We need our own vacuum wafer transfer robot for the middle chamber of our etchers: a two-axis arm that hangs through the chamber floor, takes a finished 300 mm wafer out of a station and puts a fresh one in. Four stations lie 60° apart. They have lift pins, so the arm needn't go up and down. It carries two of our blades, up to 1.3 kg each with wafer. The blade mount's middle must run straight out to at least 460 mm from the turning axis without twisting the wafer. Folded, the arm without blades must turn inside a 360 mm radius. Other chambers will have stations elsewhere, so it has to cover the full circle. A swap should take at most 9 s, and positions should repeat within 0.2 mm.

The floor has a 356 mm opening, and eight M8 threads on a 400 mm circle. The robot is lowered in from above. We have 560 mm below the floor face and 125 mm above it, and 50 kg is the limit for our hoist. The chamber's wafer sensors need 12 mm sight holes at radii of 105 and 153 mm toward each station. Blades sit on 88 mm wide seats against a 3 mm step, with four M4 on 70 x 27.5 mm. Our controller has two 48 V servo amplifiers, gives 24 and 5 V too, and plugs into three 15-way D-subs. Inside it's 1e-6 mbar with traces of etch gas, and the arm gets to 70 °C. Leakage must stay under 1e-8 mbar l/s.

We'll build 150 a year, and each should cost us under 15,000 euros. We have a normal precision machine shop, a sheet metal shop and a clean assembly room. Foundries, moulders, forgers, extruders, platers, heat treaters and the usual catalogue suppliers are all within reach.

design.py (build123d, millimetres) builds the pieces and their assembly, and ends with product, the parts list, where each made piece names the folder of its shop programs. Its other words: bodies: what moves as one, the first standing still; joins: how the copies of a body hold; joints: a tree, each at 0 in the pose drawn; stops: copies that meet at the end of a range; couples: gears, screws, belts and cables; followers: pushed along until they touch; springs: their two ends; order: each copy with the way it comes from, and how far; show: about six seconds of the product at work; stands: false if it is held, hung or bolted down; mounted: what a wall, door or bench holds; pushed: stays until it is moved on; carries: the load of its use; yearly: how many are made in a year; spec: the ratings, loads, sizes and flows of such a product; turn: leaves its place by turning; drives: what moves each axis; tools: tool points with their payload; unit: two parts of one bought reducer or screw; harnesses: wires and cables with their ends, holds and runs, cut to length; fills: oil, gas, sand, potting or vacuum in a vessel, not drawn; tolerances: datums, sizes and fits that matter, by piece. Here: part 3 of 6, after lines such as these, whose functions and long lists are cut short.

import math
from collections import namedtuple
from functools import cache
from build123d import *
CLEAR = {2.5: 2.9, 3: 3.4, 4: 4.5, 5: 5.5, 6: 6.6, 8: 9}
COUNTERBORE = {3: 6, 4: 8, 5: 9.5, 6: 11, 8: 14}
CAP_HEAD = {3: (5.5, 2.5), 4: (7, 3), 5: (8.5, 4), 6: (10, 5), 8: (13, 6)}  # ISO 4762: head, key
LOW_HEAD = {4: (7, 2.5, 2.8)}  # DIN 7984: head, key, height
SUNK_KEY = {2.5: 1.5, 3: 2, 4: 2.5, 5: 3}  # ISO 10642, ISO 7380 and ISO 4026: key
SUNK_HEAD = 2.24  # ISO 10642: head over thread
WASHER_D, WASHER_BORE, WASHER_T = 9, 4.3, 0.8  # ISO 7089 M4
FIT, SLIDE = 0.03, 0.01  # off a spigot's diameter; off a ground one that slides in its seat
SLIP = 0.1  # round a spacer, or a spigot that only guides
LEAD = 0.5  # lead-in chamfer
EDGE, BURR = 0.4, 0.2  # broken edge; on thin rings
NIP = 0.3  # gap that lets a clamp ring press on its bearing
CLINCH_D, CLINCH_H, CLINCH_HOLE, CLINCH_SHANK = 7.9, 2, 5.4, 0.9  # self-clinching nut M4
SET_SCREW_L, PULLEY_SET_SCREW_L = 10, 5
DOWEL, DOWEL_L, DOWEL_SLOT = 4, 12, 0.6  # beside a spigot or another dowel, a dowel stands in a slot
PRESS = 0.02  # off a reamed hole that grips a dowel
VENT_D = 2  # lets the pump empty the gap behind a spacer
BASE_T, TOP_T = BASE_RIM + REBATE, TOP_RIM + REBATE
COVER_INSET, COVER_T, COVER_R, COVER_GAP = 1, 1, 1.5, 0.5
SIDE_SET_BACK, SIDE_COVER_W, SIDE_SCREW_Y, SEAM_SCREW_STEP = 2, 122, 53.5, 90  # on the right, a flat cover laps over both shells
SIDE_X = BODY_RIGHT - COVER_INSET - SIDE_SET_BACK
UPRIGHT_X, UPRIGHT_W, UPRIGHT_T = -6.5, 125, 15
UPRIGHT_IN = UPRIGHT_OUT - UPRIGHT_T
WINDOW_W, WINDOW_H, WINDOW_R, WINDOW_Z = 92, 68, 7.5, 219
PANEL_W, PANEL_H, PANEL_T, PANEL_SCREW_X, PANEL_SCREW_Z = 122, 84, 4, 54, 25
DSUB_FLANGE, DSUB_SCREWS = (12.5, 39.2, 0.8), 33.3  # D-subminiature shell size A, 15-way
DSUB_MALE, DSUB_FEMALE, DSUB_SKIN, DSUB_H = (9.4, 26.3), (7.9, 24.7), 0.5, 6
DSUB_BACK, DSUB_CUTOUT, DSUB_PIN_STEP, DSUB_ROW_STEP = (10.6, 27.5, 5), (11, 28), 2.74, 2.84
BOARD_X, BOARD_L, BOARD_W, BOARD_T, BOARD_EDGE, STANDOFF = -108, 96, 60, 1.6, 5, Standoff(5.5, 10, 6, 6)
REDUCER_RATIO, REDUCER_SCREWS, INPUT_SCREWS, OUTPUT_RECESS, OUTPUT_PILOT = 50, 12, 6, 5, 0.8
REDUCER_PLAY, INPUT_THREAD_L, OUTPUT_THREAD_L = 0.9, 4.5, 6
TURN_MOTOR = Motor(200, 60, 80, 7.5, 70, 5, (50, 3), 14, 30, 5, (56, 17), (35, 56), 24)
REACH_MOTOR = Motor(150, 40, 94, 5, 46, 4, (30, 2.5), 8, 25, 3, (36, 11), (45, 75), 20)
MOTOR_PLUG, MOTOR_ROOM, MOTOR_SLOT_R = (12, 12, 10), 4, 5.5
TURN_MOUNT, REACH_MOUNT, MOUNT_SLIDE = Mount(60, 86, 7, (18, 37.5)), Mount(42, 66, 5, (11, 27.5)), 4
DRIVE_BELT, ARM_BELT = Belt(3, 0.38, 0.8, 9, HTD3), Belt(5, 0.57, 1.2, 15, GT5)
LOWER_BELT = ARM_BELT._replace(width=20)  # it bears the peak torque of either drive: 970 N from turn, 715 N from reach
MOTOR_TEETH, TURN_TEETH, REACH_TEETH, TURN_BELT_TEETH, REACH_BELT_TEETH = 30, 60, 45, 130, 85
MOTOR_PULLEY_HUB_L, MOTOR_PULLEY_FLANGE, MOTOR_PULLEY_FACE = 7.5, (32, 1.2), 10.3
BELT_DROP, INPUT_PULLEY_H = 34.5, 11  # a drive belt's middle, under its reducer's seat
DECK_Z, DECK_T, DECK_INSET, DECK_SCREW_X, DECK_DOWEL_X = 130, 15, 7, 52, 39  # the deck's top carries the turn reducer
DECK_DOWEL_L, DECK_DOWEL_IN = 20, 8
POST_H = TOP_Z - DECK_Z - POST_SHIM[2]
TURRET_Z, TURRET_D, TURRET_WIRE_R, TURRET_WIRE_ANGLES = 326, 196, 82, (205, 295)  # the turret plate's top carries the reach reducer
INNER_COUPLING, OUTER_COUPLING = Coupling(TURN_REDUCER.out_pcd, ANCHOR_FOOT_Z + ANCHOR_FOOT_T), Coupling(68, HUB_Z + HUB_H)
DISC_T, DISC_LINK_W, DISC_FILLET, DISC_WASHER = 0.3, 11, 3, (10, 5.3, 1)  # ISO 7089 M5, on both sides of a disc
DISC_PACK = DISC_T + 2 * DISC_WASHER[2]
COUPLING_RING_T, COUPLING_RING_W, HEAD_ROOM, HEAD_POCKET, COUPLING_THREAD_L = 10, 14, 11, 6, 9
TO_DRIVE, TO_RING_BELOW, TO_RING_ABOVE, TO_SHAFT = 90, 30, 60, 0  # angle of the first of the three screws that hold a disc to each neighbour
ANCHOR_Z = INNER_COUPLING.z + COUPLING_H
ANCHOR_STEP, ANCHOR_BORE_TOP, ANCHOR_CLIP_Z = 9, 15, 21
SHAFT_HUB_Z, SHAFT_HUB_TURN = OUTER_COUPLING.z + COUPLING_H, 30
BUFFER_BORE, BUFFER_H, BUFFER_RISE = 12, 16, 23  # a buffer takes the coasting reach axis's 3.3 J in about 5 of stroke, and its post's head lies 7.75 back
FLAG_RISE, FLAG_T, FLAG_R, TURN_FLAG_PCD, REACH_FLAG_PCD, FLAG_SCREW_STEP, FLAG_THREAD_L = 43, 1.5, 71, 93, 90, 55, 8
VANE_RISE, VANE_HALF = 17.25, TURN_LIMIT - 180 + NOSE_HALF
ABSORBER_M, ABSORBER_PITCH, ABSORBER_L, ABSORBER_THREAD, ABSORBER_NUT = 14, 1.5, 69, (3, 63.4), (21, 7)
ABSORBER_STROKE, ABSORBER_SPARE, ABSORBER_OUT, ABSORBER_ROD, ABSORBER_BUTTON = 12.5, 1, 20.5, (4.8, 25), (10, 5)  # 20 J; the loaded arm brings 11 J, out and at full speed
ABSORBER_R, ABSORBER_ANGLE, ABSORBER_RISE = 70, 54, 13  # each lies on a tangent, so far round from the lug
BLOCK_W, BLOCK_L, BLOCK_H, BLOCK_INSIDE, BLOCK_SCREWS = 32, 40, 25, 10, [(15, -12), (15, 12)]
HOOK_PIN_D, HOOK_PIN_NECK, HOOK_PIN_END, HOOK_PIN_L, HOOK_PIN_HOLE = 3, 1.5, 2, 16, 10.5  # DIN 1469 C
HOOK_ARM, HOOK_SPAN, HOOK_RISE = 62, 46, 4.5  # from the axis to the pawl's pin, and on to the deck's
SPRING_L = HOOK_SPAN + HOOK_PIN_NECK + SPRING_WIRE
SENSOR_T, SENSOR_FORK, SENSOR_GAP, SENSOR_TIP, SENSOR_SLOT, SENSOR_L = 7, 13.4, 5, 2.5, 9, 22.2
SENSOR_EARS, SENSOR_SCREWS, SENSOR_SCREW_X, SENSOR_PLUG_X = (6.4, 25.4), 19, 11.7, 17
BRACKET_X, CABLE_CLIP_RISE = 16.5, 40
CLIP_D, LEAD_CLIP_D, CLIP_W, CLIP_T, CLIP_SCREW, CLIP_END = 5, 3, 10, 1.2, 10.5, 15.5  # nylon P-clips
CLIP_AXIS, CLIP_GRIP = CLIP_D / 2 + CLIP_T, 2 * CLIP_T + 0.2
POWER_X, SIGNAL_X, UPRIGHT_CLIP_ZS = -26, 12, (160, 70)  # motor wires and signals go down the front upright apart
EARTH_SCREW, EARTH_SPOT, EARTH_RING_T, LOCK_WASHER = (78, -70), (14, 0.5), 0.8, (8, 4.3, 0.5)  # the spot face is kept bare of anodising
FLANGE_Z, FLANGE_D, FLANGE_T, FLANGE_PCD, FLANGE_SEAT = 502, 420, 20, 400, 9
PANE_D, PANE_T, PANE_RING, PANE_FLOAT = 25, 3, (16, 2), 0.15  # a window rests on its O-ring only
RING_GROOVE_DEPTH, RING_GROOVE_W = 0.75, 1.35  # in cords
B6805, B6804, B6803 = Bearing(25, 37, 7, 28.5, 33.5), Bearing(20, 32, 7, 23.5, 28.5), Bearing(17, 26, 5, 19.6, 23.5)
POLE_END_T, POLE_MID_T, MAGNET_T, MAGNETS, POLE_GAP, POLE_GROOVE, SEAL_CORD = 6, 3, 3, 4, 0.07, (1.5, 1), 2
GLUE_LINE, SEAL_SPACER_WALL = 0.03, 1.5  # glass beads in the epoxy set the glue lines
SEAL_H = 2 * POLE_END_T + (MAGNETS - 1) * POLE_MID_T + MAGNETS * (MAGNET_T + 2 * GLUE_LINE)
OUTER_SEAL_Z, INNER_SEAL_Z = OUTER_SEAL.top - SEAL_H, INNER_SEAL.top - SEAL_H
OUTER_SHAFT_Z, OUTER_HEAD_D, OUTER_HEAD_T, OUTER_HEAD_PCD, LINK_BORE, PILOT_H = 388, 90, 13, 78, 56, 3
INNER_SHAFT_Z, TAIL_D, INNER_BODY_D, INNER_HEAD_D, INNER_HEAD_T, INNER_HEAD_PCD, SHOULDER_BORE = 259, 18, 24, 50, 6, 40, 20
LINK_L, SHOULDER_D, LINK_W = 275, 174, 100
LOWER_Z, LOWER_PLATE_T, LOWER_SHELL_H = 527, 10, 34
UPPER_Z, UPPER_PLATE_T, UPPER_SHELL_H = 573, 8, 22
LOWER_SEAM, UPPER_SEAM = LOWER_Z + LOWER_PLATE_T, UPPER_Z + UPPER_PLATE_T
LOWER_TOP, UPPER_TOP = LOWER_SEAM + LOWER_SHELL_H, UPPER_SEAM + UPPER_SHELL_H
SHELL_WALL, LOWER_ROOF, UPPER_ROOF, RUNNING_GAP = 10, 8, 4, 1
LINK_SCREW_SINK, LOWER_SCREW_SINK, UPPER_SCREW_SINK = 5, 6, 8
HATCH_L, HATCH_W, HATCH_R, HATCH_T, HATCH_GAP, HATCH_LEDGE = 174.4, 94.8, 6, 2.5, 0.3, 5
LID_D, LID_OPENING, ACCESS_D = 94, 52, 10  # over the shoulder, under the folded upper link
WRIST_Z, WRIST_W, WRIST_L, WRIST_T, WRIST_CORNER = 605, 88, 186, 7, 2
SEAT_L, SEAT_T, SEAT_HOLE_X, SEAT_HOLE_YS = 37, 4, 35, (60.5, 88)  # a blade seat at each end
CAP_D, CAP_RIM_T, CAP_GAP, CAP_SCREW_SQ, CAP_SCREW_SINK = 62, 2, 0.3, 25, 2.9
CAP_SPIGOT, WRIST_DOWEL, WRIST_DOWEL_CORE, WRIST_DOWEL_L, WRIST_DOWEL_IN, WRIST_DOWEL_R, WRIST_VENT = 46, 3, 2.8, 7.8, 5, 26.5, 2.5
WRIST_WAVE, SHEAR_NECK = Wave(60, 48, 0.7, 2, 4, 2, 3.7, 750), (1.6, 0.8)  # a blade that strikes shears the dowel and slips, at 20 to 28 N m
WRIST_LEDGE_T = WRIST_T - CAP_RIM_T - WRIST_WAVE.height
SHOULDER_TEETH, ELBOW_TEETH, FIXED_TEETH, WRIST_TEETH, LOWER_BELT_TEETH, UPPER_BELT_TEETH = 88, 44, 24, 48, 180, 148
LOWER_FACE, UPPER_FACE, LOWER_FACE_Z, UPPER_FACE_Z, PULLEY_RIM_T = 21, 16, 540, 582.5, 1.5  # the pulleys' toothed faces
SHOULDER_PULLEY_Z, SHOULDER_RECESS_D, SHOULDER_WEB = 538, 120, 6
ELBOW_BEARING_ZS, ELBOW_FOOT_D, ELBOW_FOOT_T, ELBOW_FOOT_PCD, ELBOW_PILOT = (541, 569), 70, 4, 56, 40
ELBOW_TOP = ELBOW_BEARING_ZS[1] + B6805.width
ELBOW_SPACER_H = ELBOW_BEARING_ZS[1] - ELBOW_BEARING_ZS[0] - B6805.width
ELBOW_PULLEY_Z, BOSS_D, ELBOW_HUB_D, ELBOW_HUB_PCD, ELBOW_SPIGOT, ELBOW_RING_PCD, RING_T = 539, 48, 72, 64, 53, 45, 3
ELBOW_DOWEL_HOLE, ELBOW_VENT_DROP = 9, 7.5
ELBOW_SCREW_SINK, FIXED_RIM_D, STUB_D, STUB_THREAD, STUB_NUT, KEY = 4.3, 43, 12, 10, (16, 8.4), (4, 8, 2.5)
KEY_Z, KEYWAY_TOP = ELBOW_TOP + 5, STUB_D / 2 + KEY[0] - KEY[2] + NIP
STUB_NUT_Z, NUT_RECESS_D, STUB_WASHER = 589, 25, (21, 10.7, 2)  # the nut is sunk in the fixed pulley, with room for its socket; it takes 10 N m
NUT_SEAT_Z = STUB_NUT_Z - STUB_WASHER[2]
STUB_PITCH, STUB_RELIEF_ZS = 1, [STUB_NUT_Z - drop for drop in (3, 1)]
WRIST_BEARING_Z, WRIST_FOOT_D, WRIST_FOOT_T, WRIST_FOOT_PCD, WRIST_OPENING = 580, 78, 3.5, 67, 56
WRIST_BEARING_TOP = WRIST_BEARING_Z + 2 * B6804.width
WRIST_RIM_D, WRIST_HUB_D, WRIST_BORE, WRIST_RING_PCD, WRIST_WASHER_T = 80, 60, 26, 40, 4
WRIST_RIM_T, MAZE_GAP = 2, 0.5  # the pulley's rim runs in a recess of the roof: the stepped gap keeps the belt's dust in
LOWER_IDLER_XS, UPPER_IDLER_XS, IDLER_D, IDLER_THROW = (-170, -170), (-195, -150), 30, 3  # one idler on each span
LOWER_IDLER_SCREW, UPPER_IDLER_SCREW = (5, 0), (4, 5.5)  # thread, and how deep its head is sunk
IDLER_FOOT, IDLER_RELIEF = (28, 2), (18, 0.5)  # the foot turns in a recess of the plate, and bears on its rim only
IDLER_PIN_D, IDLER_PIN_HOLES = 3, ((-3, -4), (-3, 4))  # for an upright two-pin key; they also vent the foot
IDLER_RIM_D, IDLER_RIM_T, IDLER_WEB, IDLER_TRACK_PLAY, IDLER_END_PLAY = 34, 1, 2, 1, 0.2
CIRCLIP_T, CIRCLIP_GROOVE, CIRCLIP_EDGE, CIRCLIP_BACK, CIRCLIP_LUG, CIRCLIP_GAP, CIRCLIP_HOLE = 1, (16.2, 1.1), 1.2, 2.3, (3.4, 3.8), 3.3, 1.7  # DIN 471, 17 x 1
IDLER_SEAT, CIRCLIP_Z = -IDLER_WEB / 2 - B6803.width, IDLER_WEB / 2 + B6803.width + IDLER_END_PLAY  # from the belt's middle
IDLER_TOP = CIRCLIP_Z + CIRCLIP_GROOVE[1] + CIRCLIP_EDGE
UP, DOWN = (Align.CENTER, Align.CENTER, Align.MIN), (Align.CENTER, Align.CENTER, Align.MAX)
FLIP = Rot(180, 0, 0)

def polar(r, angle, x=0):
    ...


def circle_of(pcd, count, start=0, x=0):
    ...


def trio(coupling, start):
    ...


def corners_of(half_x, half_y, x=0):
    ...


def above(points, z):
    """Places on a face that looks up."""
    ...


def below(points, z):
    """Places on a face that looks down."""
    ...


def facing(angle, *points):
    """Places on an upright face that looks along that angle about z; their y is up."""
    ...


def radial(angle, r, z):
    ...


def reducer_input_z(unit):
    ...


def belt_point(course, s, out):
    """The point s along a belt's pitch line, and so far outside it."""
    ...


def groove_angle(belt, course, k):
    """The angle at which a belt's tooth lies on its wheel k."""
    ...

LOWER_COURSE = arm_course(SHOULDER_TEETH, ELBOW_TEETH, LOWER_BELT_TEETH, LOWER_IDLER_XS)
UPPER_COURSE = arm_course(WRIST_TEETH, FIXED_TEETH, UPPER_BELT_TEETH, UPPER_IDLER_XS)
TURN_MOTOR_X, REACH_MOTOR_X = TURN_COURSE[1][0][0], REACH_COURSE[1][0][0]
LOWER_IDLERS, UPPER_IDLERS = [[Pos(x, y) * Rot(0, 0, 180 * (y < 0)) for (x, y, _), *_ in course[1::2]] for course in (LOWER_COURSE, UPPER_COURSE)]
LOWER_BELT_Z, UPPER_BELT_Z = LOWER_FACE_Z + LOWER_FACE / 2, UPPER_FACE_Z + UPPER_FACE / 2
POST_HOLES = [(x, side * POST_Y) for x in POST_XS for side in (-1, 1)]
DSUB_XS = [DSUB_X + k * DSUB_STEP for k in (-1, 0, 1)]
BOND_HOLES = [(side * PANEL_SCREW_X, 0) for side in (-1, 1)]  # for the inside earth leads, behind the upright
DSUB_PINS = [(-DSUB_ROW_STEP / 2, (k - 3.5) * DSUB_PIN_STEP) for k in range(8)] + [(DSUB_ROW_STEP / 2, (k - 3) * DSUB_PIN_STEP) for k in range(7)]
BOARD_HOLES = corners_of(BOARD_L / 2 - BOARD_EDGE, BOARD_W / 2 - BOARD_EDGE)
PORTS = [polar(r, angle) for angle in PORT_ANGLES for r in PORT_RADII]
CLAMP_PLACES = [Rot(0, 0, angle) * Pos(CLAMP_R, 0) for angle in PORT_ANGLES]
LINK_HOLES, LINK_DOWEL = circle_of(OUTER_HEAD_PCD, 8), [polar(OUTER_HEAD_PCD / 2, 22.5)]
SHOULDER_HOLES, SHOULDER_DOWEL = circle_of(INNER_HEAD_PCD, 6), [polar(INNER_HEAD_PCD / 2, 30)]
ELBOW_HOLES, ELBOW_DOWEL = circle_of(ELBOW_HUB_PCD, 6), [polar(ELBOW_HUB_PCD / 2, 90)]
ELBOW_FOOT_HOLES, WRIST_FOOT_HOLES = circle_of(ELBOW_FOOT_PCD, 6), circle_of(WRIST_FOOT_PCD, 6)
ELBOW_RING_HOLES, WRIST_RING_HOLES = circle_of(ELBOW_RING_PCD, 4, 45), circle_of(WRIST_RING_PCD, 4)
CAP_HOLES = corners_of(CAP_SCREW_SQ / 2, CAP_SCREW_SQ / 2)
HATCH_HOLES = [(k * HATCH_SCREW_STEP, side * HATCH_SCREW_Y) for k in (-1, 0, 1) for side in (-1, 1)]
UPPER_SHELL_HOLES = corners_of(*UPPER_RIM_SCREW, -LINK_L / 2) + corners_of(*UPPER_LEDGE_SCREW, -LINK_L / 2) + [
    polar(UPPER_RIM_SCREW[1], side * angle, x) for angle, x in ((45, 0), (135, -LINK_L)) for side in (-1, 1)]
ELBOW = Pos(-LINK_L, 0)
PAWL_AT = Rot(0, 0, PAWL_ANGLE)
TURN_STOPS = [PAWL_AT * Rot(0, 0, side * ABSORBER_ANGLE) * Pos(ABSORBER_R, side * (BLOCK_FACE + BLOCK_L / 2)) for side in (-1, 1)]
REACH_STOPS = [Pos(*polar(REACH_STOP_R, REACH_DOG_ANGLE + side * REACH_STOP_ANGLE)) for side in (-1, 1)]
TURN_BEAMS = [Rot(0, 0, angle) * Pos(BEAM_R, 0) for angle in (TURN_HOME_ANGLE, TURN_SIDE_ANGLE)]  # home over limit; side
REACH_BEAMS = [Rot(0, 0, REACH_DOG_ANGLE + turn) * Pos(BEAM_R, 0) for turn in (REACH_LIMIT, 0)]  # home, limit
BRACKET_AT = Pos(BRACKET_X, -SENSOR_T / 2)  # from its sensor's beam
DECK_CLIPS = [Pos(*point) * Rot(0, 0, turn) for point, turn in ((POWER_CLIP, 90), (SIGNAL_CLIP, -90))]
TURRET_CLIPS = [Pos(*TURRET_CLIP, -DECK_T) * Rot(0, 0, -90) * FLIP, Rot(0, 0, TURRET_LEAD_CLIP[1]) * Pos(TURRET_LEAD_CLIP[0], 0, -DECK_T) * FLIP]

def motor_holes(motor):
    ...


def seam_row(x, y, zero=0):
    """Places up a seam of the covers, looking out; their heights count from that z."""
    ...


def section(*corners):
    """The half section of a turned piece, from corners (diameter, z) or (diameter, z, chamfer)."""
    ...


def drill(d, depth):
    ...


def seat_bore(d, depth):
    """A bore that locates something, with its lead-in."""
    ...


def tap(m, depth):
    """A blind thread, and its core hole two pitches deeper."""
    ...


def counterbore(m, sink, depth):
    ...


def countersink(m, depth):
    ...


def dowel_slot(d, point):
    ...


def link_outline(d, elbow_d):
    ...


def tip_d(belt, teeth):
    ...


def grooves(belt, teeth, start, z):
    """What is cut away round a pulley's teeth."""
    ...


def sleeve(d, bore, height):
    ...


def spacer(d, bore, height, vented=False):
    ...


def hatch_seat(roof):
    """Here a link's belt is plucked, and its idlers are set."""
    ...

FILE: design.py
def make_upper_link_shell():
    with BuildPart() as shell:
        extrude(link_outline(LINK_W, LINK_W), UPPER_SHELL_H)
        chamfer(shell.edges().filter_by(Plane.XY), EDGE)
        extrude(link_outline(WRIST_RIM_D + 2 * RUNNING_GAP, LINK_W - 2 * SHELL_WALL), UPPER_SHELL_H - UPPER_ROOF, mode=Mode.SUBTRACT)
        Hole(WRIST_HUB_D / 2 + RUNNING_GAP)
        with Locations(below([(0, 0)], UPPER_SHELL_H - UPPER_ROOF)):
            drill(WRIST_RIM_D + 2 * MAZE_GAP, WRIST_RIM_T)
        hatch_seat(UPPER_SHELL_H)
        with Locations(above(UPPER_SHELL_HOLES, UPPER_SHELL_H)):
            counterbore(3, UPPER_SCREW_SINK, UPPER_SHELL_H)
    return shell.part


def make_hatch():
    with BuildPart() as hatch:
        with BuildSketch():
            RectangleRounded(HATCH_L, HATCH_W, HATCH_R)
        extrude(amount=HATCH_T)
        with Locations(above(HATCH_HOLES, HATCH_T)):
            countersink(2.5, HATCH_T)
    return hatch.part


def make_shoulder_pulley():
    """Toothed over its whole height; a rimmed idler on each span leads the belt onto it."""
    top, tips = LOWER_FACE_Z + LOWER_FACE - SHOULDER_PULLEY_Z, tip_d(ARM_BELT, SHOULDER_TEETH)
    with BuildPart() as pulley:
        revolve(section((SHOULDER_BORE, 0, LEAD), (tips, 0), (tips, top), (SHOULDER_RECESS_D, top, EDGE), (SHOULDER_RECESS_D, SHOULDER_WEB), (SHOULDER_BORE, SHOULDER_WEB)))
        extrude(grooves(ARM_BELT, SHOULDER_TEETH, groove_angle(ARM_BELT, LOWER_COURSE, 0), 0), top, mode=Mode.SUBTRACT)
        with Locations(above(SHOULDER_HOLES, SHOULDER_WEB)):
            drill(CLEAR[4], SHOULDER_WEB)
        with Locations(above(LINK_HOLES, SHOULDER_WEB)):  # the link's screws pass here
            drill(ACCESS_D, SHOULDER_WEB)
        extrude(dowel_slot(DOWEL, *SHOULDER_DOWEL), SHOULDER_WEB, mode=Mode.SUBTRACT)
    return pulley.part


def make_elbow_post():
    """Comes up through the lower link; the upper link turns on it, and the fixed pulley is keyed to its end."""
    level = lambda z: z - LOWER_Z
    seat, step, nut = level(ELBOW_BEARING_ZS[0]), level(ELBOW_TOP) - LEAD, level(STUB_NUT_Z)
    relief, top, (low, high) = STUB_THREAD - 1.5 * STUB_PITCH, nut + STUB_NUT[1] + NIP, map(level, STUB_RELIEF_ZS)
    with BuildPart() as post:
        revolve(section((0, 0), (ELBOW_FOOT_D, 0, EDGE), (ELBOW_FOOT_D, ELBOW_FOOT_T, EDGE), (ELBOW_PILOT - FIT, ELBOW_FOOT_T), (ELBOW_PILOT - FIT, LOWER_PLATE_T, LEAD),
                        (B6805.shoulder, LOWER_PLATE_T), (B6805.shoulder, seat), (B6805.bore, seat), (B6805.bore, step, LEAD), (STUB_D - FIT, step),
                        (STUB_D - FIT, low, LEAD), (relief, low), (relief, high), (STUB_THREAD, high), (STUB_THREAD, top, LEAD), (0, top)))
        with BuildSketch(Plane.YZ.offset(STUB_D / 2 - KEY[2])), Locations((0, level(KEY_Z))):
            SlotOverall(KEY[1], KEY[0], rotation=90)
        extrude(amount=KEY[0], mode=Mode.SUBTRACT)
        with Locations(below(ELBOW_FOOT_HOLES, 0)):
            countersink(4, ELBOW_FOOT_T)
    return post.part


def make_elbow_pulley():
    level = lambda z: z - ELBOW_PULLEY_Z
    face, seat, top, lip = level(LOWER_FACE_Z), level(UPPER_Z), level(ELBOW_TOP) - NIP, level(ELBOW_BEARING_ZS[0])
    tips = tip_d(ARM_BELT, ELBOW_TEETH)
    with BuildPart() as pulley:
        revolve(section((B6805.lip, 0), (BOSS_D, 0, EDGE), (BOSS_D, face), (tips, face), (tips, face + LOWER_FACE), (ELBOW_HUB_D, face + LOWER_FACE, LEAD),
                        (ELBOW_HUB_D, seat, EDGE), (ELBOW_SPIGOT - FIT, seat), (ELBOW_SPIGOT - FIT, top, LEAD), (B6805.od, top, LEAD), (B6805.od, lip), (B6805.lip, lip)))
        extrude(grooves(ARM_BELT, ELBOW_TEETH, groove_angle(ARM_BELT, LOWER_COURSE, 2), face), LOWER_FACE, mode=Mode.SUBTRACT)
        with Locations(above(ELBOW_HOLES, seat)):
            tap(4, 9.5)
        with Locations(above(ELBOW_DOWEL, seat)):
            drill(DOWEL - PRESS, ELBOW_DOWEL_HOLE)
        with Locations(radial(90, ELBOW_HUB_D / 2, seat - ELBOW_VENT_DROP)):  # vents the dowel's hole
            drill(VENT_D, (ELBOW_HUB_D - ELBOW_HUB_PCD) / 2)
        with Locations(above(ELBOW_RING_HOLES, top)):
            tap(3, 6)
    return pulley.part


def make_elbow_inner_spacer():
    """It is lapped to length together with the outer one, and they stay a pair: so the matched bearings keep their preload."""
    return spacer(B6805.shoulder, B6805.bore + SLIP, ELBOW_SPACER_H, vented=True)


def make_elbow_outer_spacer():
    return spacer(B6805.od - SLIP, B6805.lip, ELBOW_SPACER_H, vented=True)


def clamp_ring(d, bearing, holes):
    with BuildPart() as ring:
        add(spacer(d, bearing.lip, RING_T))
        with Locations(above(holes, RING_T)):
            countersink(3, RING_T)
    return ring.part


def make_elbow_clamp_ring():
    return clamp_ring(ELBOW_SPIGOT - LEAD, B6805, ELBOW_RING_HOLES)


def make_wrist_clamp_ring():
    return clamp_ring(BOSS_D + 2, B6804, WRIST_RING_HOLES)


def make_fixed_pulley():
    face, seat, tips = UPPER_FACE_Z - ELBOW_TOP, NUT_SEAT_Z - ELBOW_TOP, tip_d(ARM_BELT, FIXED_TEETH)
    with BuildPart() as pulley:
        revolve(section((STUB_D, 0, LEAD), (B6805.shoulder, 0), (B6805.shoulder, face - PULLEY_RIM_T), (FIXED_RIM_D, face - PULLEY_RIM_T), (FIXED_RIM_D, face, LEAD),
                        (tips, face), (tips, face + UPPER_FACE), (NUT_RECESS_D, face + UPPER_FACE, EDGE), (NUT_RECESS_D, seat), (STUB_D, seat)))
        extrude(grooves(ARM_BELT, FIXED_TEETH, groove_angle(ARM_BELT, UPPER_COURSE, 2), face), UPPER_FACE, mode=Mode.SUBTRACT)
        Box(KEYWAY_TOP, KEY[0], face + UPPER_FACE, align=(Align.MIN, Align.CENTER, Align.MIN), mode=Mode.SUBTRACT)  # DIN 6885 keyway
    return pulley.part


def make_wrist_post():
    seat, top = WRIST_BEARING_Z - UPPER_Z, WRIST_BEARING_TOP - NIP - UPPER_Z
    with BuildPart() as post:
        revolve(section((0, 0), (WRIST_FOOT_D - FIT, 0, EDGE), (WRIST_FOOT_D - FIT, WRIST_FOOT_T, LEAD), (B6804.shoulder, WRIST_FOOT_T), (B6804.shoulder, seat),
                        (B6804.bore, seat), (B6804.bore, top, LEAD), (0, top)))
        with Locations((0, 0, top)):
            tap(5, 9.5)
        with Locations(below(WRIST_FOOT_HOLES, 0)):
            countersink(3, WRIST_FOOT_T)
    return post.part


def make_wrist_pulley():
    """z = 0 is the underside of its bearings."""
    level = lambda z: z - WRIST_BEARING_Z
    face, top, lip, tips = level(UPPER_FACE_Z), level(WRIST_Z), level(WRIST_BEARING_TOP), tip_d(ARM_BELT, WRIST_TEETH)
    rim = face + UPPER_FACE
    maze = rim + WRIST_RIM_T
    with BuildPart() as pulley:
        revolve(section((B6804.od, NIP, LEAD), (BOSS_D, NIP), (BOSS_D, face), (tips, face), (tips, rim), (WRIST_RIM_D, rim, LEAD), (WRIST_RIM_D, maze),
                        (WRIST_HUB_D, maze), (WRIST_HUB_D, top, EDGE), (WRIST_BORE, top, LEAD),
                        (WRIST_BORE, lip + LEAD), (B6804.lip, lip + LEAD), (B6804.lip, lip), (B6804.od, lip)))
        extrude(grooves(ARM_BELT, WRIST_TEETH, groove_angle(ARM_BELT, UPPER_COURSE, 0), face), UPPER_FACE, mode=Mode.SUBTRACT)
        with Locations(above(CAP_HOLES, top)):
            tap(4, 9)
        with Locations((0, WRIST_DOWEL_R, top)):
            drill(WRIST_DOWEL + PRESS, WRIST_DOWEL_IN)
            drill(WRIST_DOWEL_CORE, WRIST_DOWEL_IN + LEAD)
            drill(WRIST_VENT, top - face)
        with Locations(below(WRIST_RING_HOLES, NIP)):
            tap(3, 6)
    return pulley.part


def make_wrist_bearing_cap():
    with BuildPart() as cap:
        Cylinder(B6804.shoulder / 2, WRIST_WASHER_T, align=UP)
        with Locations((0, 0, WRIST_WASHER_T)):
            countersink(5, WRIST_WASHER_T)
    return cap.part


def make_wrist_plate():
    with BuildPart() as plate:
        with BuildSketch():
            RectangleRounded(WRIST_W, WRIST_L, WRIST_CORNER)
        extrude(amount=SEAT_T)
        Box(WRIST_W, WRIST_L - 2 * SEAT_L, WRIST_T, align=UP)
        with Locations((0, 0, WRIST_T)):
            drill(CAP_D + 2 * CAP_GAP, WRIST_T - WRIST_LEDGE_T)
        with Locations((0, 0, WRIST_LEDGE_T)):
            seat_bore(CAP_SPIGOT, WRIST_T)
        extrude(dowel_slot(WRIST_DOWEL, (0, WRIST_DOWEL_R)), WRIST_T, mode=Mode.SUBTRACT)
        for y in SEAT_HOLE_YS:
            with Locations(above(corners_of(SEAT_HOLE_X, y), SEAT_T)):
                drill(4, SEAT_T)
    return plate.part


def make_wrist_cap():
    """Seats on the pulley, z = 0. It centres the wrist plate, and its rim presses it on through the wave spring."""
    rim = WRIST_T - CAP_RIM_T
    with BuildPart() as cap:
        revolve(section((0, -PILOT_H), (WRIST_BORE - FIT, -PILOT_H, LEAD), (WRIST_BORE - FIT, 0), (CAP_SPIGOT - FIT, 0, LEAD), (CAP_SPIGOT - FIT, rim),
                        (CAP_D, rim), (CAP_D, WRIST_T, EDGE), (0, WRIST_T)))
        with Locations(above(CAP_HOLES, WRIST_T)):
            counterbore(4, CAP_SCREW_SINK, WRIST_T)
    return cap.part


def make_wrist_dowel():
    """Clocks the wrist plate. Its neck, on z = 0, shears before the belts are overloaded; a magnet lifts the halves out."""
    (neck, width), top = SHEAR_NECK, WRIST_DOWEL_L - WRIST_DOWEL_IN
    with BuildPart() as pin:
        revolve(section((0, -WRIST_DOWEL_IN), (WRIST_DOWEL, -WRIST_DOWEL_IN, BURR), (WRIST_DOWEL, -width / 2), (neck, -width / 2), (neck, width / 2),
                        (WRIST_DOWEL, width / 2), (WRIST_DOWEL, top, BURR), (0, top)))
    return pin.part


def half_track(belt):
    return (belt.width + IDLER_TRACK_PLAY) / 2


def eccentric(drop, m, sink):
    """Carries an idler, and is turned about its screw. A belt's two are moved alike to set its tension, and against each other to square the next joint to the stroke.
    The foot's recess takes the belt's push, and its rim holds three times the moment that the push has on the throw. z = 0 is the belt's middle, drop above the link's plate."""
    d, (groove, width), (foot, foot_t) = B6803.bore - PRESS / 2, CIRCLIP_GROOVE, IDLER_FOOT
    with BuildPart() as stud:
        revolve(section((0, -drop), (B6803.shoulder, -drop), (B6803.shoulder, IDLER_SEAT), (d, IDLER_SEAT), (d, CIRCLIP_Z), (groove, CIRCLIP_Z), (groove, CIRCLIP_Z + width),
                        (d, CIRCLIP_Z + width), (d, IDLER_TOP, NIP), (0, IDLER_TOP)))
        with Locations((IDLER_THROW, 0, -drop - foot_t)):
            Cylinder((foot - SLIP) / 2, foot_t, align=UP)
            with Locations(FLIP):
                drill(*IDLER_RELIEF)
        with Locations(above(IDLER_PIN_HOLES, IDLER_TOP)):
            Hole(IDLER_PIN_D / 2)
        with Locations((IDLER_THROW, 0, IDLER_TOP)):
            Hole(CLEAR[m] / 2)
            if sink:
                drill(COUNTERBORE[m], sink)
    return stud.part


def make_lower_eccentric():
    return eccentric(LOWER_BELT_Z - LOWER_SEAM, *LOWER_IDLER_SCREW)


def make_upper_eccentric():
    return eccentric(UPPER_BELT_Z - UPPER_SEAM, *UPPER_IDLER_SCREW)


def idler_roller(belt):
    """Its rims keep the belt from sinking onto the link's plate. A bearing is pressed in from each end, as far as its web."""
    half, bore, web = half_track(belt), B6803.od - PRESS, IDLER_WEB / 2
    end = half + IDLER_RIM_T
    with BuildPart() as roller:
        revolve(section((bore, -end, LEAD), (IDLER_RIM_D, -end), (IDLER_RIM_D, -half, EDGE), (IDLER_D, -half), (IDLER_D, half), (IDLER_RIM_D, half, EDGE),
                        (IDLER_RIM_D, end), (bore, end, LEAD), (bore, web), (B6803.lip, web), (B6803.lip, -web), (bore, -web)))
    return roller.part


def make_lower_idler_roller():
    return idler_roller(LOWER_BELT)


def make_upper_idler_roller():
    return idler_roller(ARM_BELT)


# ---------------------------------------------------------------- bought parts

def hexagon(across_flats, z):
    with BuildSketch(Plane.XY.offset(z)) as outline:
        RegularPolygon(across_flats / 2, 6, major_radius=False)
    return outline.sketch


@cache
def make_screw(standard, m, length, vented=False):
    shank = [(0, -length), (m, -length, 0.12 * m)]
    with BuildPart() as screw:
        if standard in ("ISO4762", "DIN7984"):
            head, key, height = (*CAP_HEAD[m], m) if standard == "ISO4762" else LOW_HEAD[m]
            revolve(section(*shank, (m, 0), (head, 0), (head, height, 0.1 * m), (0, height)))
            extrude(hexagon(key, height), -0.55 * m, mode=Mode.SUBTRACT)
        elif standard == "ISO7380":
            with BuildSketch(Plane.XZ):
                with BuildLine():
                    dome = RadiusArc((0.4 * m, 0.55 * m), (0.95 * m, 0.08 * m), m)
                    Polyline(dome @ 1, (0.95 * m, 0), (0, 0), (0, 0.55 * m), dome @ 0)
                make_face()
            revolve()
            revolve(section(*shank, (m, 0), (0, 0)))
            extrude(hexagon(SUNK_KEY[m], 0.55 * m), -0.35 * m, mode=Mode.SUBTRACT)
        else:
            head = [(m, (1 - SUNK_HEAD) * m / 2), (SUNK_HEAD * m, 0)] if standard == "ISO10642" else [(m, 0)]
            revolve(section(*shank, *head, (0, 0)))
            extrude(hexagon(SUNK_KEY[m], 0), -0.45 * m, mode=Mode.SUBTRACT)
        if vented:
            Hole(0.12 * m)
    return screw.part


def make_dowel(d, length):
    with BuildPart() as pin:
        revolve(section((0, 0), (d, 0, 0.1 * d), (d, length, 0.1 * d), (0, length)))
    return pin.part


def make_hook_pin():
    """Its neck lies on z = 0, over the grooved shank."""
    low, r = HOOK_PIN_END - HOOK_PIN_L, (HOOK_PIN_D - HOOK_PIN_NECK) / 2
    with BuildPart() as pin:
        revolve(section((0, low), (HOOK_PIN_D, low, NIP), (HOOK_PIN_D, HOOK_PIN_END, NIP), (0, HOOK_PIN_END)))
        Torus(HOOK_PIN_D / 2, r, mode=Mode.SUBTRACT)
    return pin.part


def make_washer():
    return sleeve(WASHER_D, WASHER_BORE, WASHER_T)

def make_circlip():
    """Sprung into its groove, with its gap toward -y."""
    inner, (wide, high) = CIRCLIP_GROOVE[0] / 2, CIRCLIP_LUG
    across = (CIRCLIP_GAP + wide) / 2
    with BuildPart() as ring:
        with BuildSketch():
            with Locations((0, 0.2 * CIRCLIP_BACK)):
                Circle(inner + 0.8 * CIRCLIP_BACK)
            Rectangle(CIRCLIP_GAP + 2 * wide, 2 * inner, align=(Align.CENTER, Align.MAX))
            Circle(inner + high, mode=Mode.INTERSECT)
            Circle(inner, mode=Mode.SUBTRACT)
            Rectangle(CIRCLIP_GAP, 2 * inner, align=(Align.CENTER, Align.MAX), mode=Mode.SUBTRACT)
            with Locations((0, -math.sqrt((inner + high - CIRCLIP_HOLE) ** 2 - across ** 2))), GridLocations(2 * across, 0, 2, 1):
                Circle(CIRCLIP_HOLE / 2, mode=Mode.SUBTRACT)
        extrude(amount=CIRCLIP_T)
    return ring.part


def make_absorber_body():
    """Its front lies on z = 0."""
    start, end = ABSORBER_THREAD
    with BuildPart() as body:
        Cylinder(ABSORBER_M / 2 - ABSORBER_PITCH, ABSORBER_L, align=DOWN)
        with Locations((0, 0, -start)):
            Cylinder(ABSORBER_M / 2, end - start, align=DOWN)
        drill(ABSORBER_ROD[0] + 0.2, ABSORBER_ROD[1])
    return body.part


def make_absorber_rod():
    (d, length), (button, height) = ABSORBER_ROD, ABSORBER_BUTTON
    neck = ABSORBER_OUT - height
    with BuildPart() as rod:
        revolve(section((0, neck - length), (d, neck - length), (d, neck), (button, neck), (button, ABSORBER_OUT, 0.3 * height), (0, ABSORBER_OUT)))
    return rod.part


def make_wave_spring(size):
    """At its working height. Its nested turns are drawn as one."""
    thickness = size.turns * size.sheet
    swing = (size.height - thickness) / 2
    rims = [Edge.make_spline([(*polar(d / 2, angle), swing * (1 + math.cos(math.radians(size.waves * angle)))) for angle in range(0, 360, 15)], periodic=True)
            for d in (size.bore, size.od)]
    with BuildPart() as spring:
        extrude(Face.make_surface_from_curves(*rims), thickness, dir=(0, 0, 1))
    return spring.part


def make_key():
    with BuildPart() as key:
        with BuildSketch():
            SlotOverall(KEY[1], KEY[0], rotation=90)
        extrude(amount=KEY[0])
    return key.part


def make_lock_washer(d, bore, thickness):
    with BuildPart() as washer:
        add(sleeve(d, bore, thickness))
        with PolarLocations(d / 2, 11):
            Box(d / 4, thickness, thickness, align=UP, mode=Mode.SUBTRACT)
    return washer.part


def make_clinch_nut():
    with BuildPart() as nut:
        revolve(section((4, -CLINCH_SHANK), (CLINCH_HOLE, -CLINCH_SHANK), (CLINCH_HOLE, 0), (CLINCH_D, 0), (CLINCH_D, CLINCH_H), (4, CLINCH_H)))
    return nut.part


def make_nut(m, flats, height):
    with BuildPart() as nut:
        extrude(hexagon(flats, 0), height)
        Hole(m / 2)
    return nut.part


def make_lock_nut(size):
    with BuildPart() as nut:
        revolve(section((size.d, 0), (size.od, 0, (size.od - size.face) / 2), (size.od, size.width), (size.d, size.width)))
        with PolarLocations(size.od / 2, 3, 60):
            Box(2 * size.deep, size.slot, 3 * size.width, mode=Mode.SUBTRACT)
        with Locations([radial(120 * k, size.od / 2, 0.58 * size.width) for k in range(3)]):  # locking screws
            drill(6, 1)
            drill(3, 2)
    return nut.part


def make_standoff(size):
    with BuildPart() as standoff:
        extrude(hexagon(size.flats, 0), size.height)
        Cylinder(1.5, size.stud, align=DOWN)
        with Locations((0, 0, size.height)):
            drill(3, size.depth)
    return standoff.part


def make_o_ring(bore, cord):
    with BuildPart() as ring:
        Torus((bore + cord) / 2, cord / 2)
    return ring.part


def make_sensor_window():
    with BuildPart() as pane:
        revolve(section((0, 0), (PANE_D, 0, NIP), (PANE_D, PANE_T, NIP), (0, PANE_T)))
    return pane.part


def make_seal_magnet(size):
    return sleeve(*size)


def ball_track(bearing, play=0, mode=Mode.ADD):
    with Locations((0, 0, bearing.width / 2)):
        Torus((bearing.od + bearing.bore) / 4, 0.14 * (bearing.od - bearing.bore) + play, mode=mode)


def inner_ring_d(bearing):
    return bearing.bore + 0.32 * (bearing.od - bearing.bore)


def make_inner_ring(bearing):
    with BuildPart() as ring:
        add(sleeve(inner_ring_d(bearing), bearing.bore, bearing.width))
        ball_track(bearing, FIT, Mode.SUBTRACT)
    return ring.part


def make_outer_ring(bearing):
    """With its balls and shields."""
    bore = inner_ring_d(bearing) + 0.4
    with BuildPart() as ring:
        revolve(section((bore, 0), (bearing.od, 0, NIP), (bearing.od, bearing.width, NIP), (bore, bearing.width)))
        ball_track(bearing)
    return ring.part


def make_reducer_housing(unit):
    with BuildPart() as case:
        revolve(section((unit.shaft + REDUCER_PLAY, -unit.depth), (unit.body, -unit.depth, 0.8), (unit.body, 0), (unit.od, 0), (unit.od, unit.flange), (unit.body, unit.flange),
                        (unit.body, unit.out - 1, 0.8), (unit.out_d + REDUCER_PLAY, unit.out - 1), (unit.out_d + REDUCER_PLAY, 2), (unit.shaft + REDUCER_PLAY, 2)))
        with Locations(above(circle_of(unit.pcd, REDUCER_SCREWS), unit.flange)):
            drill(unit.m + 0.5, unit.flange)
        with Locations(below(circle_of(0.86 * unit.body, 6, 30), -unit.depth)):  # sunk screws of the input cover
            drill(0.07 * unit.body, 2)
    return case.part


def make_reducer_output(unit):
    recess = unit.shaft + OUTPUT_RECESS
    with BuildPart() as disc:
        revolve(section((unit.shaft + REDUCER_PLAY, 2.3), (unit.out_d, 2.3, LEAD), (unit.out_d, unit.out, LEAD), (recess, unit.out), (recess, unit.out - 1), (unit.shaft + REDUCER_PLAY, unit.out - 1)))
        with Locations(above(circle_of(unit.out_pcd, unit.out_n), unit.out)):
            drill(4, OUTPUT_THREAD_L)
    return disc.part


def make_reducer_input(unit):
    low, top = reducer_input_z(unit), unit.out + 1
    with BuildPart() as shaft:
        revolve(section((unit.bore, low), (unit.in_d, low), (unit.in_d, -unit.depth - 0.4), (unit.shaft, -unit.depth - 0.4), (unit.shaft, top, LEAD), (unit.bore, top, LEAD)))
        with Locations(below(circle_of(unit.in_pcd, INPUT_SCREWS), low)):
            drill(3, INPUT_THREAD_L)
    return shaft.part


def make_motor_case(motor):
    """The flange's face lies on z = 0 and the plugs face +y."""
    (encoder, encoder_l), (spigot, spigot_l) = motor.encoder, motor.spigot
    with BuildPart() as case:
        Box(motor.square, motor.square, motor.length - encoder_l, align=DOWN)
        chamfer(case.edges().filter_by(Axis.Z), 0.06 * motor.square)
        with BuildSketch(Plane.XY.offset(-motor.flange)), PolarLocations((motor.pcd + motor.square) / 2, 4, 45):  # room for the screws' heads
            SlotCenterToCenter(motor.square, 2 * CLEAR[motor.m])
        extrude(amount=-motor.length, mode=Mode.SUBTRACT)
        with Locations(motor_holes(motor)):
            drill(CLEAR[motor.m], motor.flange)
        with Locations((0, 0, -motor.length)):
            Cylinder(encoder / 2, encoder_l, align=UP)
        Cylinder(spigot / 2, spigot_l, align=UP)
        with Locations([(0, motor.square / 2, -z) for z in motor.plug_zs]):
            Box(*MOTOR_PLUG)
        with Locations((0, 0, spigot_l)):
            drill(motor.shaft + 0.2, 0.83 * motor.length)
    return case.part


def make_motor_shaft(motor):
    with BuildPart() as shaft:
        revolve(section((0, -0.75 * motor.length), (motor.shaft, -0.75 * motor.length), (motor.shaft, motor.shaft_l, NIP), (0, motor.shaft_l)))
        with Locations((0, motor.shaft / 2, 0.58 * motor.shaft_l)):
            Box(motor.key, 0.8 * motor.key, 0.6 * motor.shaft_l)
    return shaft.part


def pulley_set_screws(motor):
    return [radial(angle, motor.shaft / 2 + PULLEY_SET_SCREW_L, MOTOR_PULLEY_HUB_L / 2) for angle in (0, -90)]


def pulley_threads(motor):
    """Their mouths, and their depth."""
    return [radial(angle, motor.hub / 2, MOTOR_PULLEY_HUB_L / 2) for angle in (0, -90)], (motor.hub - motor.shaft) / 2


def make_motor_pulley(motor, course):
    """The hub's end lies on z = 0 and the keyway toward +y; it hangs hub up."""
    hub, hub_l, (rim, rim_t), tips = motor.hub, MOTOR_PULLEY_HUB_L, MOTOR_PULLEY_FLANGE, tip_d(DRIVE_BELT, MOTOR_TEETH)
    face = hub_l + rim_t
    end = face + MOTOR_PULLEY_FACE
    with BuildPart() as pulley:
        revolve(section((motor.shaft, 0), (hub, 0), (hub, hub_l), (rim, hub_l), (rim, face), (tips, face), (tips, end), (rim, end), (rim, end + rim_t), (motor.shaft, end + rim_t)))
        extrude(grooves(DRIVE_BELT, MOTOR_TEETH, -groove_angle(DRIVE_BELT, course, 1), face), MOTOR_PULLEY_FACE, mode=Mode.SUBTRACT)
        Box(motor.key, motor.shaft / 2 + 0.46 * motor.key, end + rim_t, align=(Align.CENTER, Align.MIN, Align.MIN), mode=Mode.SUBTRACT)
        with Locations(pulley_threads(motor)[0]):
            drill(4, hub / 2)
    return pulley.part


def make_belt(belt, course, teeth):
    tooth, inside = [(-along, depth) for along, depth in belt.tooth.flank] + list(belt.tooth.flank[::-1]), []
    for k in range(teeth):
        foot, deeper = (Vector(belt_point(course, (k + 0.5) * belt.pitch, -belt.land - depth)) for depth in (0, 1))
        inward = deeper - foot
        inside += [foot + inward * depth + Vector(inward.Y, -inward.X) * along for along, depth in tooth]
    with BuildLine() as back:
        s = 0
        for _, _, wrap, span in course:
            ThreePointArc(*[belt_point(course, s + k * wrap / 2, belt.back) for k in range(3)])
            Line(belt_point(course, s + wrap, belt.back), belt_point(course, s + wrap + span, belt.back))
            s += wrap + span
    with BuildPart() as part:
        extrude(Face(back.wire(), [Wire.make_polygon(inside)]), belt.width, dir=(0, 0, 1))
    return part.part


def make_slot_sensor():
    """The beam crosses the slot at the origin; the fork opens toward -x."""
    along = (Align.MIN, Align.CENTER, Align.CENTER)
    with BuildPart() as sensor:
        with Locations((-SENSOR_TIP, 0)):
            Box(SENSOR_L, SENSOR_T, SENSOR_FORK, align=along)
            Box(SENSOR_SLOT, SENSOR_T, SENSOR_GAP, align=along, mode=Mode.SUBTRACT)
        with BuildSketch(Plane.XZ), Locations((SENSOR_SCREW_X, 0)):
            RectangleRounded(*SENSOR_EARS, 2)
            with GridLocations(0, SENSOR_SCREWS, 1, 2):
                Circle(1.6, mode=Mode.SUBTRACT)
        extrude(amount=SENSOR_T / 2, both=True)
    return sensor.part


def make_cable_clip(d):
    """Lies on z = 0; the cable runs along y over x = 0, and the screw is at +x."""
    axis, loop, bend, leg = d / 2 + CLIP_T, (d + CLIP_T) / 2, 1 + CLIP_T / 2, CLIP_GRIP - CLIP_T / 2
    fall = math.degrees(math.asin((axis - leg - bend) / (loop + bend)))
    bend_x = polar(loop + bend, fall)[0]
    with BuildPart() as clip:
        with BuildLine(Plane.XZ) as path:
            Line((CLIP_END, CLIP_T / 2), (0, CLIP_T / 2))
            CenterArc((0, axis), loop, -90, -270 - fall)
            CenterArc((bend_x, leg + bend), bend, 180 - fall, 90 + fall)
            Line((bend_x, leg), (CLIP_END, leg))
        with BuildSketch(Plane((CLIP_END, 0, CLIP_T / 2), x_dir=(0, 1, 0), z_dir=(-1, 0, 0))):
            Rectangle(CLIP_W, CLIP_T)
        sweep(path=path.line)
        with Locations((CLIP_SCREW, 0, CLIP_GRIP)):
            drill(4.4, CLIP_GRIP)
    return clip.part


def d_outline(size, inset=0):
    """A D-sub's mouth: its ends lean by 10 degrees."""
    half_w, half_l = size[0] / 2 - inset, size[1] / 2 - inset
    lean = 2 * half_w * math.tan(math.radians(10))
    with BuildSketch() as outline:
        Polygon((-half_w, -half_l), (half_w, lean - half_l), (half_w, half_l - lean), (-half_w, half_l), align=None)
        fillet(outline.vertices(), 2.7 - inset)
    return outline.sketch


def dsub_back(inset=0):
    with BuildSketch() as outline:
        RectangleRounded(DSUB_BACK[0] - 2 * inset, DSUB_BACK[1] - 2 * inset, 2.5 - inset)
    return outline.sketch


def make_dsub_shell(size):
    with BuildPart() as shell:
        with BuildSketch():
            RectangleRounded(*DSUB_FLANGE[:2], 1.5)
            with GridLocations(0, DSUB_SCREWS, 1, 2):
                Circle(1.6, mode=Mode.SUBTRACT)
        extrude(amount=DSUB_FLANGE[2])
        extrude(d_outline(size), DSUB_FLANGE[2] + DSUB_H)
        extrude(d_outline(size, DSUB_SKIN), DSUB_FLANGE[2] + DSUB_H, mode=Mode.SUBTRACT)
        extrude(dsub_back(), -DSUB_BACK[2])
        extrude(dsub_back(DSUB_SKIN), DSUB_SKIN - DSUB_BACK[2], mode=Mode.SUBTRACT)
        extrude(dsub_back(3 * DSUB_SKIN), -DSUB_BACK[2], mode=Mode.SUBTRACT)
    return shell.part


def make_dsub_insert(size):
    top = DSUB_FLANGE[2] + DSUB_H
    with BuildPart() as insert:
        extrude(dsub_back(DSUB_SKIN), DSUB_SKIN - DSUB_BACK[2])
        extrude(dsub_back(3 * DSUB_SKIN), -DSUB_BACK[2])
        extrude(d_outline(size, DSUB_SKIN), DSUB_FLANGE[2] if size == DSUB_MALE else top)
        if size == DSUB_MALE:
            with Locations(DSUB_PINS):
                Cylinder(0.5, DSUB_H, align=UP)
        else:
            with Locations(above(DSUB_PINS, top)):
                drill(1.2, DSUB_H)
    return insert.part


# ---------------------------------------------------------------- places of the copies

def lifted(places, z):
    return [Pos(0, 0, z) * at for at in places]


def within(frames, places):
    return [frame * at for frame in frames for at in places]


def on_axis(*zs):
    return [Pos(0, 0, z) for z in zs]


def on_uprights(points, y):
    """Places (x from the uprights' middle, z) on the front and the rear, looking out."""
    return [at for side in (-1, 1) for at in facing(side * 90, *[(UPRIGHT_X + x, side * y, z) for x, z in points])]


def seal_places(side, z):
    step, first = MAGNET_T + POLE_MID_T + 2 * GLUE_LINE, z + POLE_END_T + GLUE_LINE
    return {
        f"{side} end pole": on_axis(z, z + SEAL_H - POLE_END_T),
        f"{side} middle pole": on_axis(*[first + MAGNET_T + GLUE_LINE + k * step for k in range(MAGNETS - 1)]),
        f"{side} seal magnet": on_axis(*[first + k * step for k in range(MAGNETS)]),
        f"{side} seal O-ring": on_axis(z + POLE_END_T / 2, z + SEAL_H - POLE_END_T / 2),
    }


def bearing_places(name, places):
    return {f"{name} bearing inner ring": places, f"{name} bearing outer ring": places}


def disc_places(coupling):
    return [Pos(0, 0, coupling.z + DISC_WASHER[2] + k * (DISC_PACK + COUPLING_RING_T)) * Rot(0, 0, angle) for k, angle in enumerate((TO_DRIVE, TO_SHAFT))]


def disc_screws(coupling):
    """In the order in which they are driven."""
    lower, upper = coupling.z, coupling.z + DISC_PACK + COUPLING_RING_T
    return (below(trio(coupling, TO_RING_BELOW), lower) + above(trio(coupling, TO_DRIVE), lower + DISC_PACK)
            + below(trio(coupling, TO_SHAFT), upper) + above(trio(coupling, TO_RING_ABOVE), upper + DISC_PACK))


def idler_places(link, idlers, belt_z):
    return {f"{link} eccentric": lifted(idlers, belt_z), f"{link} idler roller": lifted(idlers, belt_z)}


def idler_screws(link, sink):
    return within(PLACES[f"{link} eccentric"], [Pos(IDLER_THROW, 0, IDLER_TOP - sink)])


def motor_screws(k):
    return within([MOTORS[k]], below(motor_holes(MOTOR_SIZES[k]), -MOTOR_SIZES[k].flange))


def ring_rise(ring):
    """An O-ring's middle over its groove's mouth, as it lies on the floor of the groove."""
    return (RING_GROOVE_DEPTH - 0.5) * ring[1]


MOTORS = [Pos(TURN_MOTOR_X, 0, DECK_Z - DECK_T) * FLIP, Pos(REACH_MOTOR_X, 0, TURRET_Z - DECK_T) * FLIP]
MOTOR_PULLEY_AT = Pos(0, 0, BELT_DROP - DECK_T - MOTOR_PULLEY_FACE / 2 - MOTOR_PULLEY_FLANGE[1] - MOTOR_PULLEY_HUB_L)
MOTOR_SIZES, MOUNT_SIZES = (TURN_MOTOR, REACH_MOTOR), (TURN_MOUNT, REACH_MOUNT)
DISC_SCREWS = disc_screws(INNER_COUPLING) + disc_screws(OUTER_COUPLING)
SHAFT_HUB_AT = Pos(0, 0, SHAFT_HUB_Z) * Rot(0, 0, SHAFT_HUB_TURN)
STOPS = lifted(REACH_STOPS, TURRET_Z)
BLOCK_FACES = [at * facing(-90 * side, (0, -side * BLOCK_L / 2, DECK_Z + ABSORBER_RISE))[0] for at, side in zip(TURN_STOPS, (-1, 1))]
ABSORBERS = within(BLOCK_FACES, on_axis(ABSORBER_STROKE - ABSORBER_SPARE - ABSORBER_OUT))
BEAMS = lifted(TURN_BEAMS, DECK_Z) + lifted(REACH_BEAMS, TURRET_Z)
SENSOR_SEATS = (0, FLAG_RISE), (0, VANE_RISE), (1, VANE_RISE), (2, FLAG_RISE), (3, FLAG_RISE)  # bracket and height, in the order of their nets
SENSORS = [Pos(0, 0, rise + FLAG_T / 2) * BEAMS[k] for k, rise in SENSOR_SEATS]
PANEL_AT, *DSUBS = facing(-90, *[(x, -UPRIGHT_IN, WINDOW_Z) for x in [UPRIGHT_X] + DSUB_XS])
(POWER_TOP, POWER_FOOT), (SIGNAL_TOP, SIGNAL_FOOT) = [facing(90, *[(x, -UPRIGHT_IN, z) for z in UPRIGHT_CLIP_ZS]) for x in (POWER_X, SIGNAL_X)]
FLOOR_CLIP, ANCHOR_CLIP = facing(-90, (0, CLIP_AXIS, BASE_T + CABLE_CLIP_RISE), (0, CLIP_AXIS, ANCHOR_Z + ANCHOR_CLIP_Z))
CLIPS = {"power top": POWER_TOP, "signal top": SIGNAL_TOP, "signal foot": SIGNAL_FOOT, "floor": FLOOR_CLIP, "anchor": ANCHOR_CLIP, "turret": lifted(TURRET_CLIPS, TURRET_Z)[0],
         "power foot": POWER_FOOT, **dict(zip(("deck power", "deck signal"), lifted(DECK_CLIPS, DECK_Z)))}
LEAD_CLIPS = {"turret lead": lifted(TURRET_CLIPS, TURRET_Z)[1]}
ALL_CLIPS = CLIPS | LEAD_CLIPS
EARTHS = above([EARTH_SCREW], DECK_Z - EARTH_SPOT[1]) + within([PANEL_AT], below(BOND_HOLES, -PANEL_T))  # on bare metal: serrated washer, ring, plain washer, screw
IDLERS = lifted(LOWER_IDLERS, LOWER_BELT_Z) + lifted(UPPER_IDLERS, UPPER_BELT_Z)
SPRING_AT = PAWL_AT * facing(180, (HOOK_ARM + (HOOK_SPAN + SPRING_L) / 2, 0, DECK_Z + HOOK_RISE))[0]
DECK_MIDDLE = DECK_Z - DECK_T / 2

PLACES = {
    "Deck post": above(POST_HOLES, DECK_Z),
    "Post shim": above(POST_HOLES, DECK_Z + POST_H),
    "Deck dowel": on_uprights([(-DECK_DOWEL_X, DECK_MIDDLE), (DECK_DOWEL_X, DECK_MIDDLE)], UPRIGHT_IN - DECK_DOWEL_IN),
    "Clinch nut": [at * FLIP for side in (-1, 1) for at in seam_row(SIDE_X - COVER_T, side * SIDE_SCREW_Y)],
    "Board standoff": within([Pos(BOARD_X, 0)], above(BOARD_HOLES, BASE_T)),
    "Pin connector shell": DSUBS[:2],
    "Pin connector insert": DSUBS[:2],
    "Jack screw": within(DSUBS, above([(0, -DSUB_SCREWS / 2), (0, DSUB_SCREWS / 2)], DSUB_FLANGE[2])),
    "Cable clip": list(CLIPS.values()),
    "Lead clip": list(LEAD_CLIPS.values()),
    "Clip washer": within(ALL_CLIPS.values(), [Pos(CLIP_SCREW, 0, CLIP_GRIP)]),
    "Earth lock washer": EARTHS,
    "Earth washer": within(EARTHS, on_axis(LOCK_WASHER[2] + EARTH_RING_T)),
    "Mount washer": [at * hole for at, mount in zip(MOTORS, MOUNT_SIZES) for hole in above(corners_of(*mount.screws), mount.t)],
    "Inner disc": disc_places(INNER_COUPLING),
    "Outer disc": disc_places(OUTER_COUPLING),
    "Disc washer": [at * Pos(0, 0, -under) for under in (DISC_WASHER[2], DISC_PACK) for at in DISC_SCREWS],
    "Stop block": lifted(TURN_STOPS, DECK_Z),
    "Absorber body": ABSORBERS,
    "Absorber rod": ABSORBERS,
    "Absorber nut": within(BLOCK_FACES, [Pos(0, 0, -BLOCK_L) * FLIP]),
    "Stop post": STOPS,
    "Stop buffer": lifted(STOPS, BUFFER_RISE),
    "Sensor bracket": within(BEAMS, [BRACKET_AT]),
    "Slot sensor": SENSORS,
    **seal_places("Outer", OUTER_SEAL_Z),
    **seal_places("Inner", INNER_SEAL_Z),
    "Sensor window": above(PORTS, FLANGE_Z),
    "Window O-ring": above(PORTS, FLANGE_Z + PANE_T + ring_rise(PANE_RING)),
    "Window clamp": lifted(CLAMP_PLACES, FLANGE_Z),
    **bearing_places("Elbow", within([ELBOW], on_axis(*ELBOW_BEARING_ZS))),
    **bearing_places("Wrist", on_axis(WRIST_BEARING_Z, WRIST_BEARING_Z + B6804.width)),
    **bearing_places("Idler", within(IDLERS, on_axis(IDLER_WEB / 2, IDLER_SEAT))),
    "Idler circlip": lifted(IDLERS, CIRCLIP_Z),
    **idler_places("Lower", LOWER_IDLERS, LOWER_BELT_Z),
    **idler_places("Upper", UPPER_IDLERS, UPPER_BELT_Z),
    "Hatch": [Pos(-LINK_L / 2, 0, top - HATCH_T) for top in (LOWER_TOP, UPPER_TOP)],
}
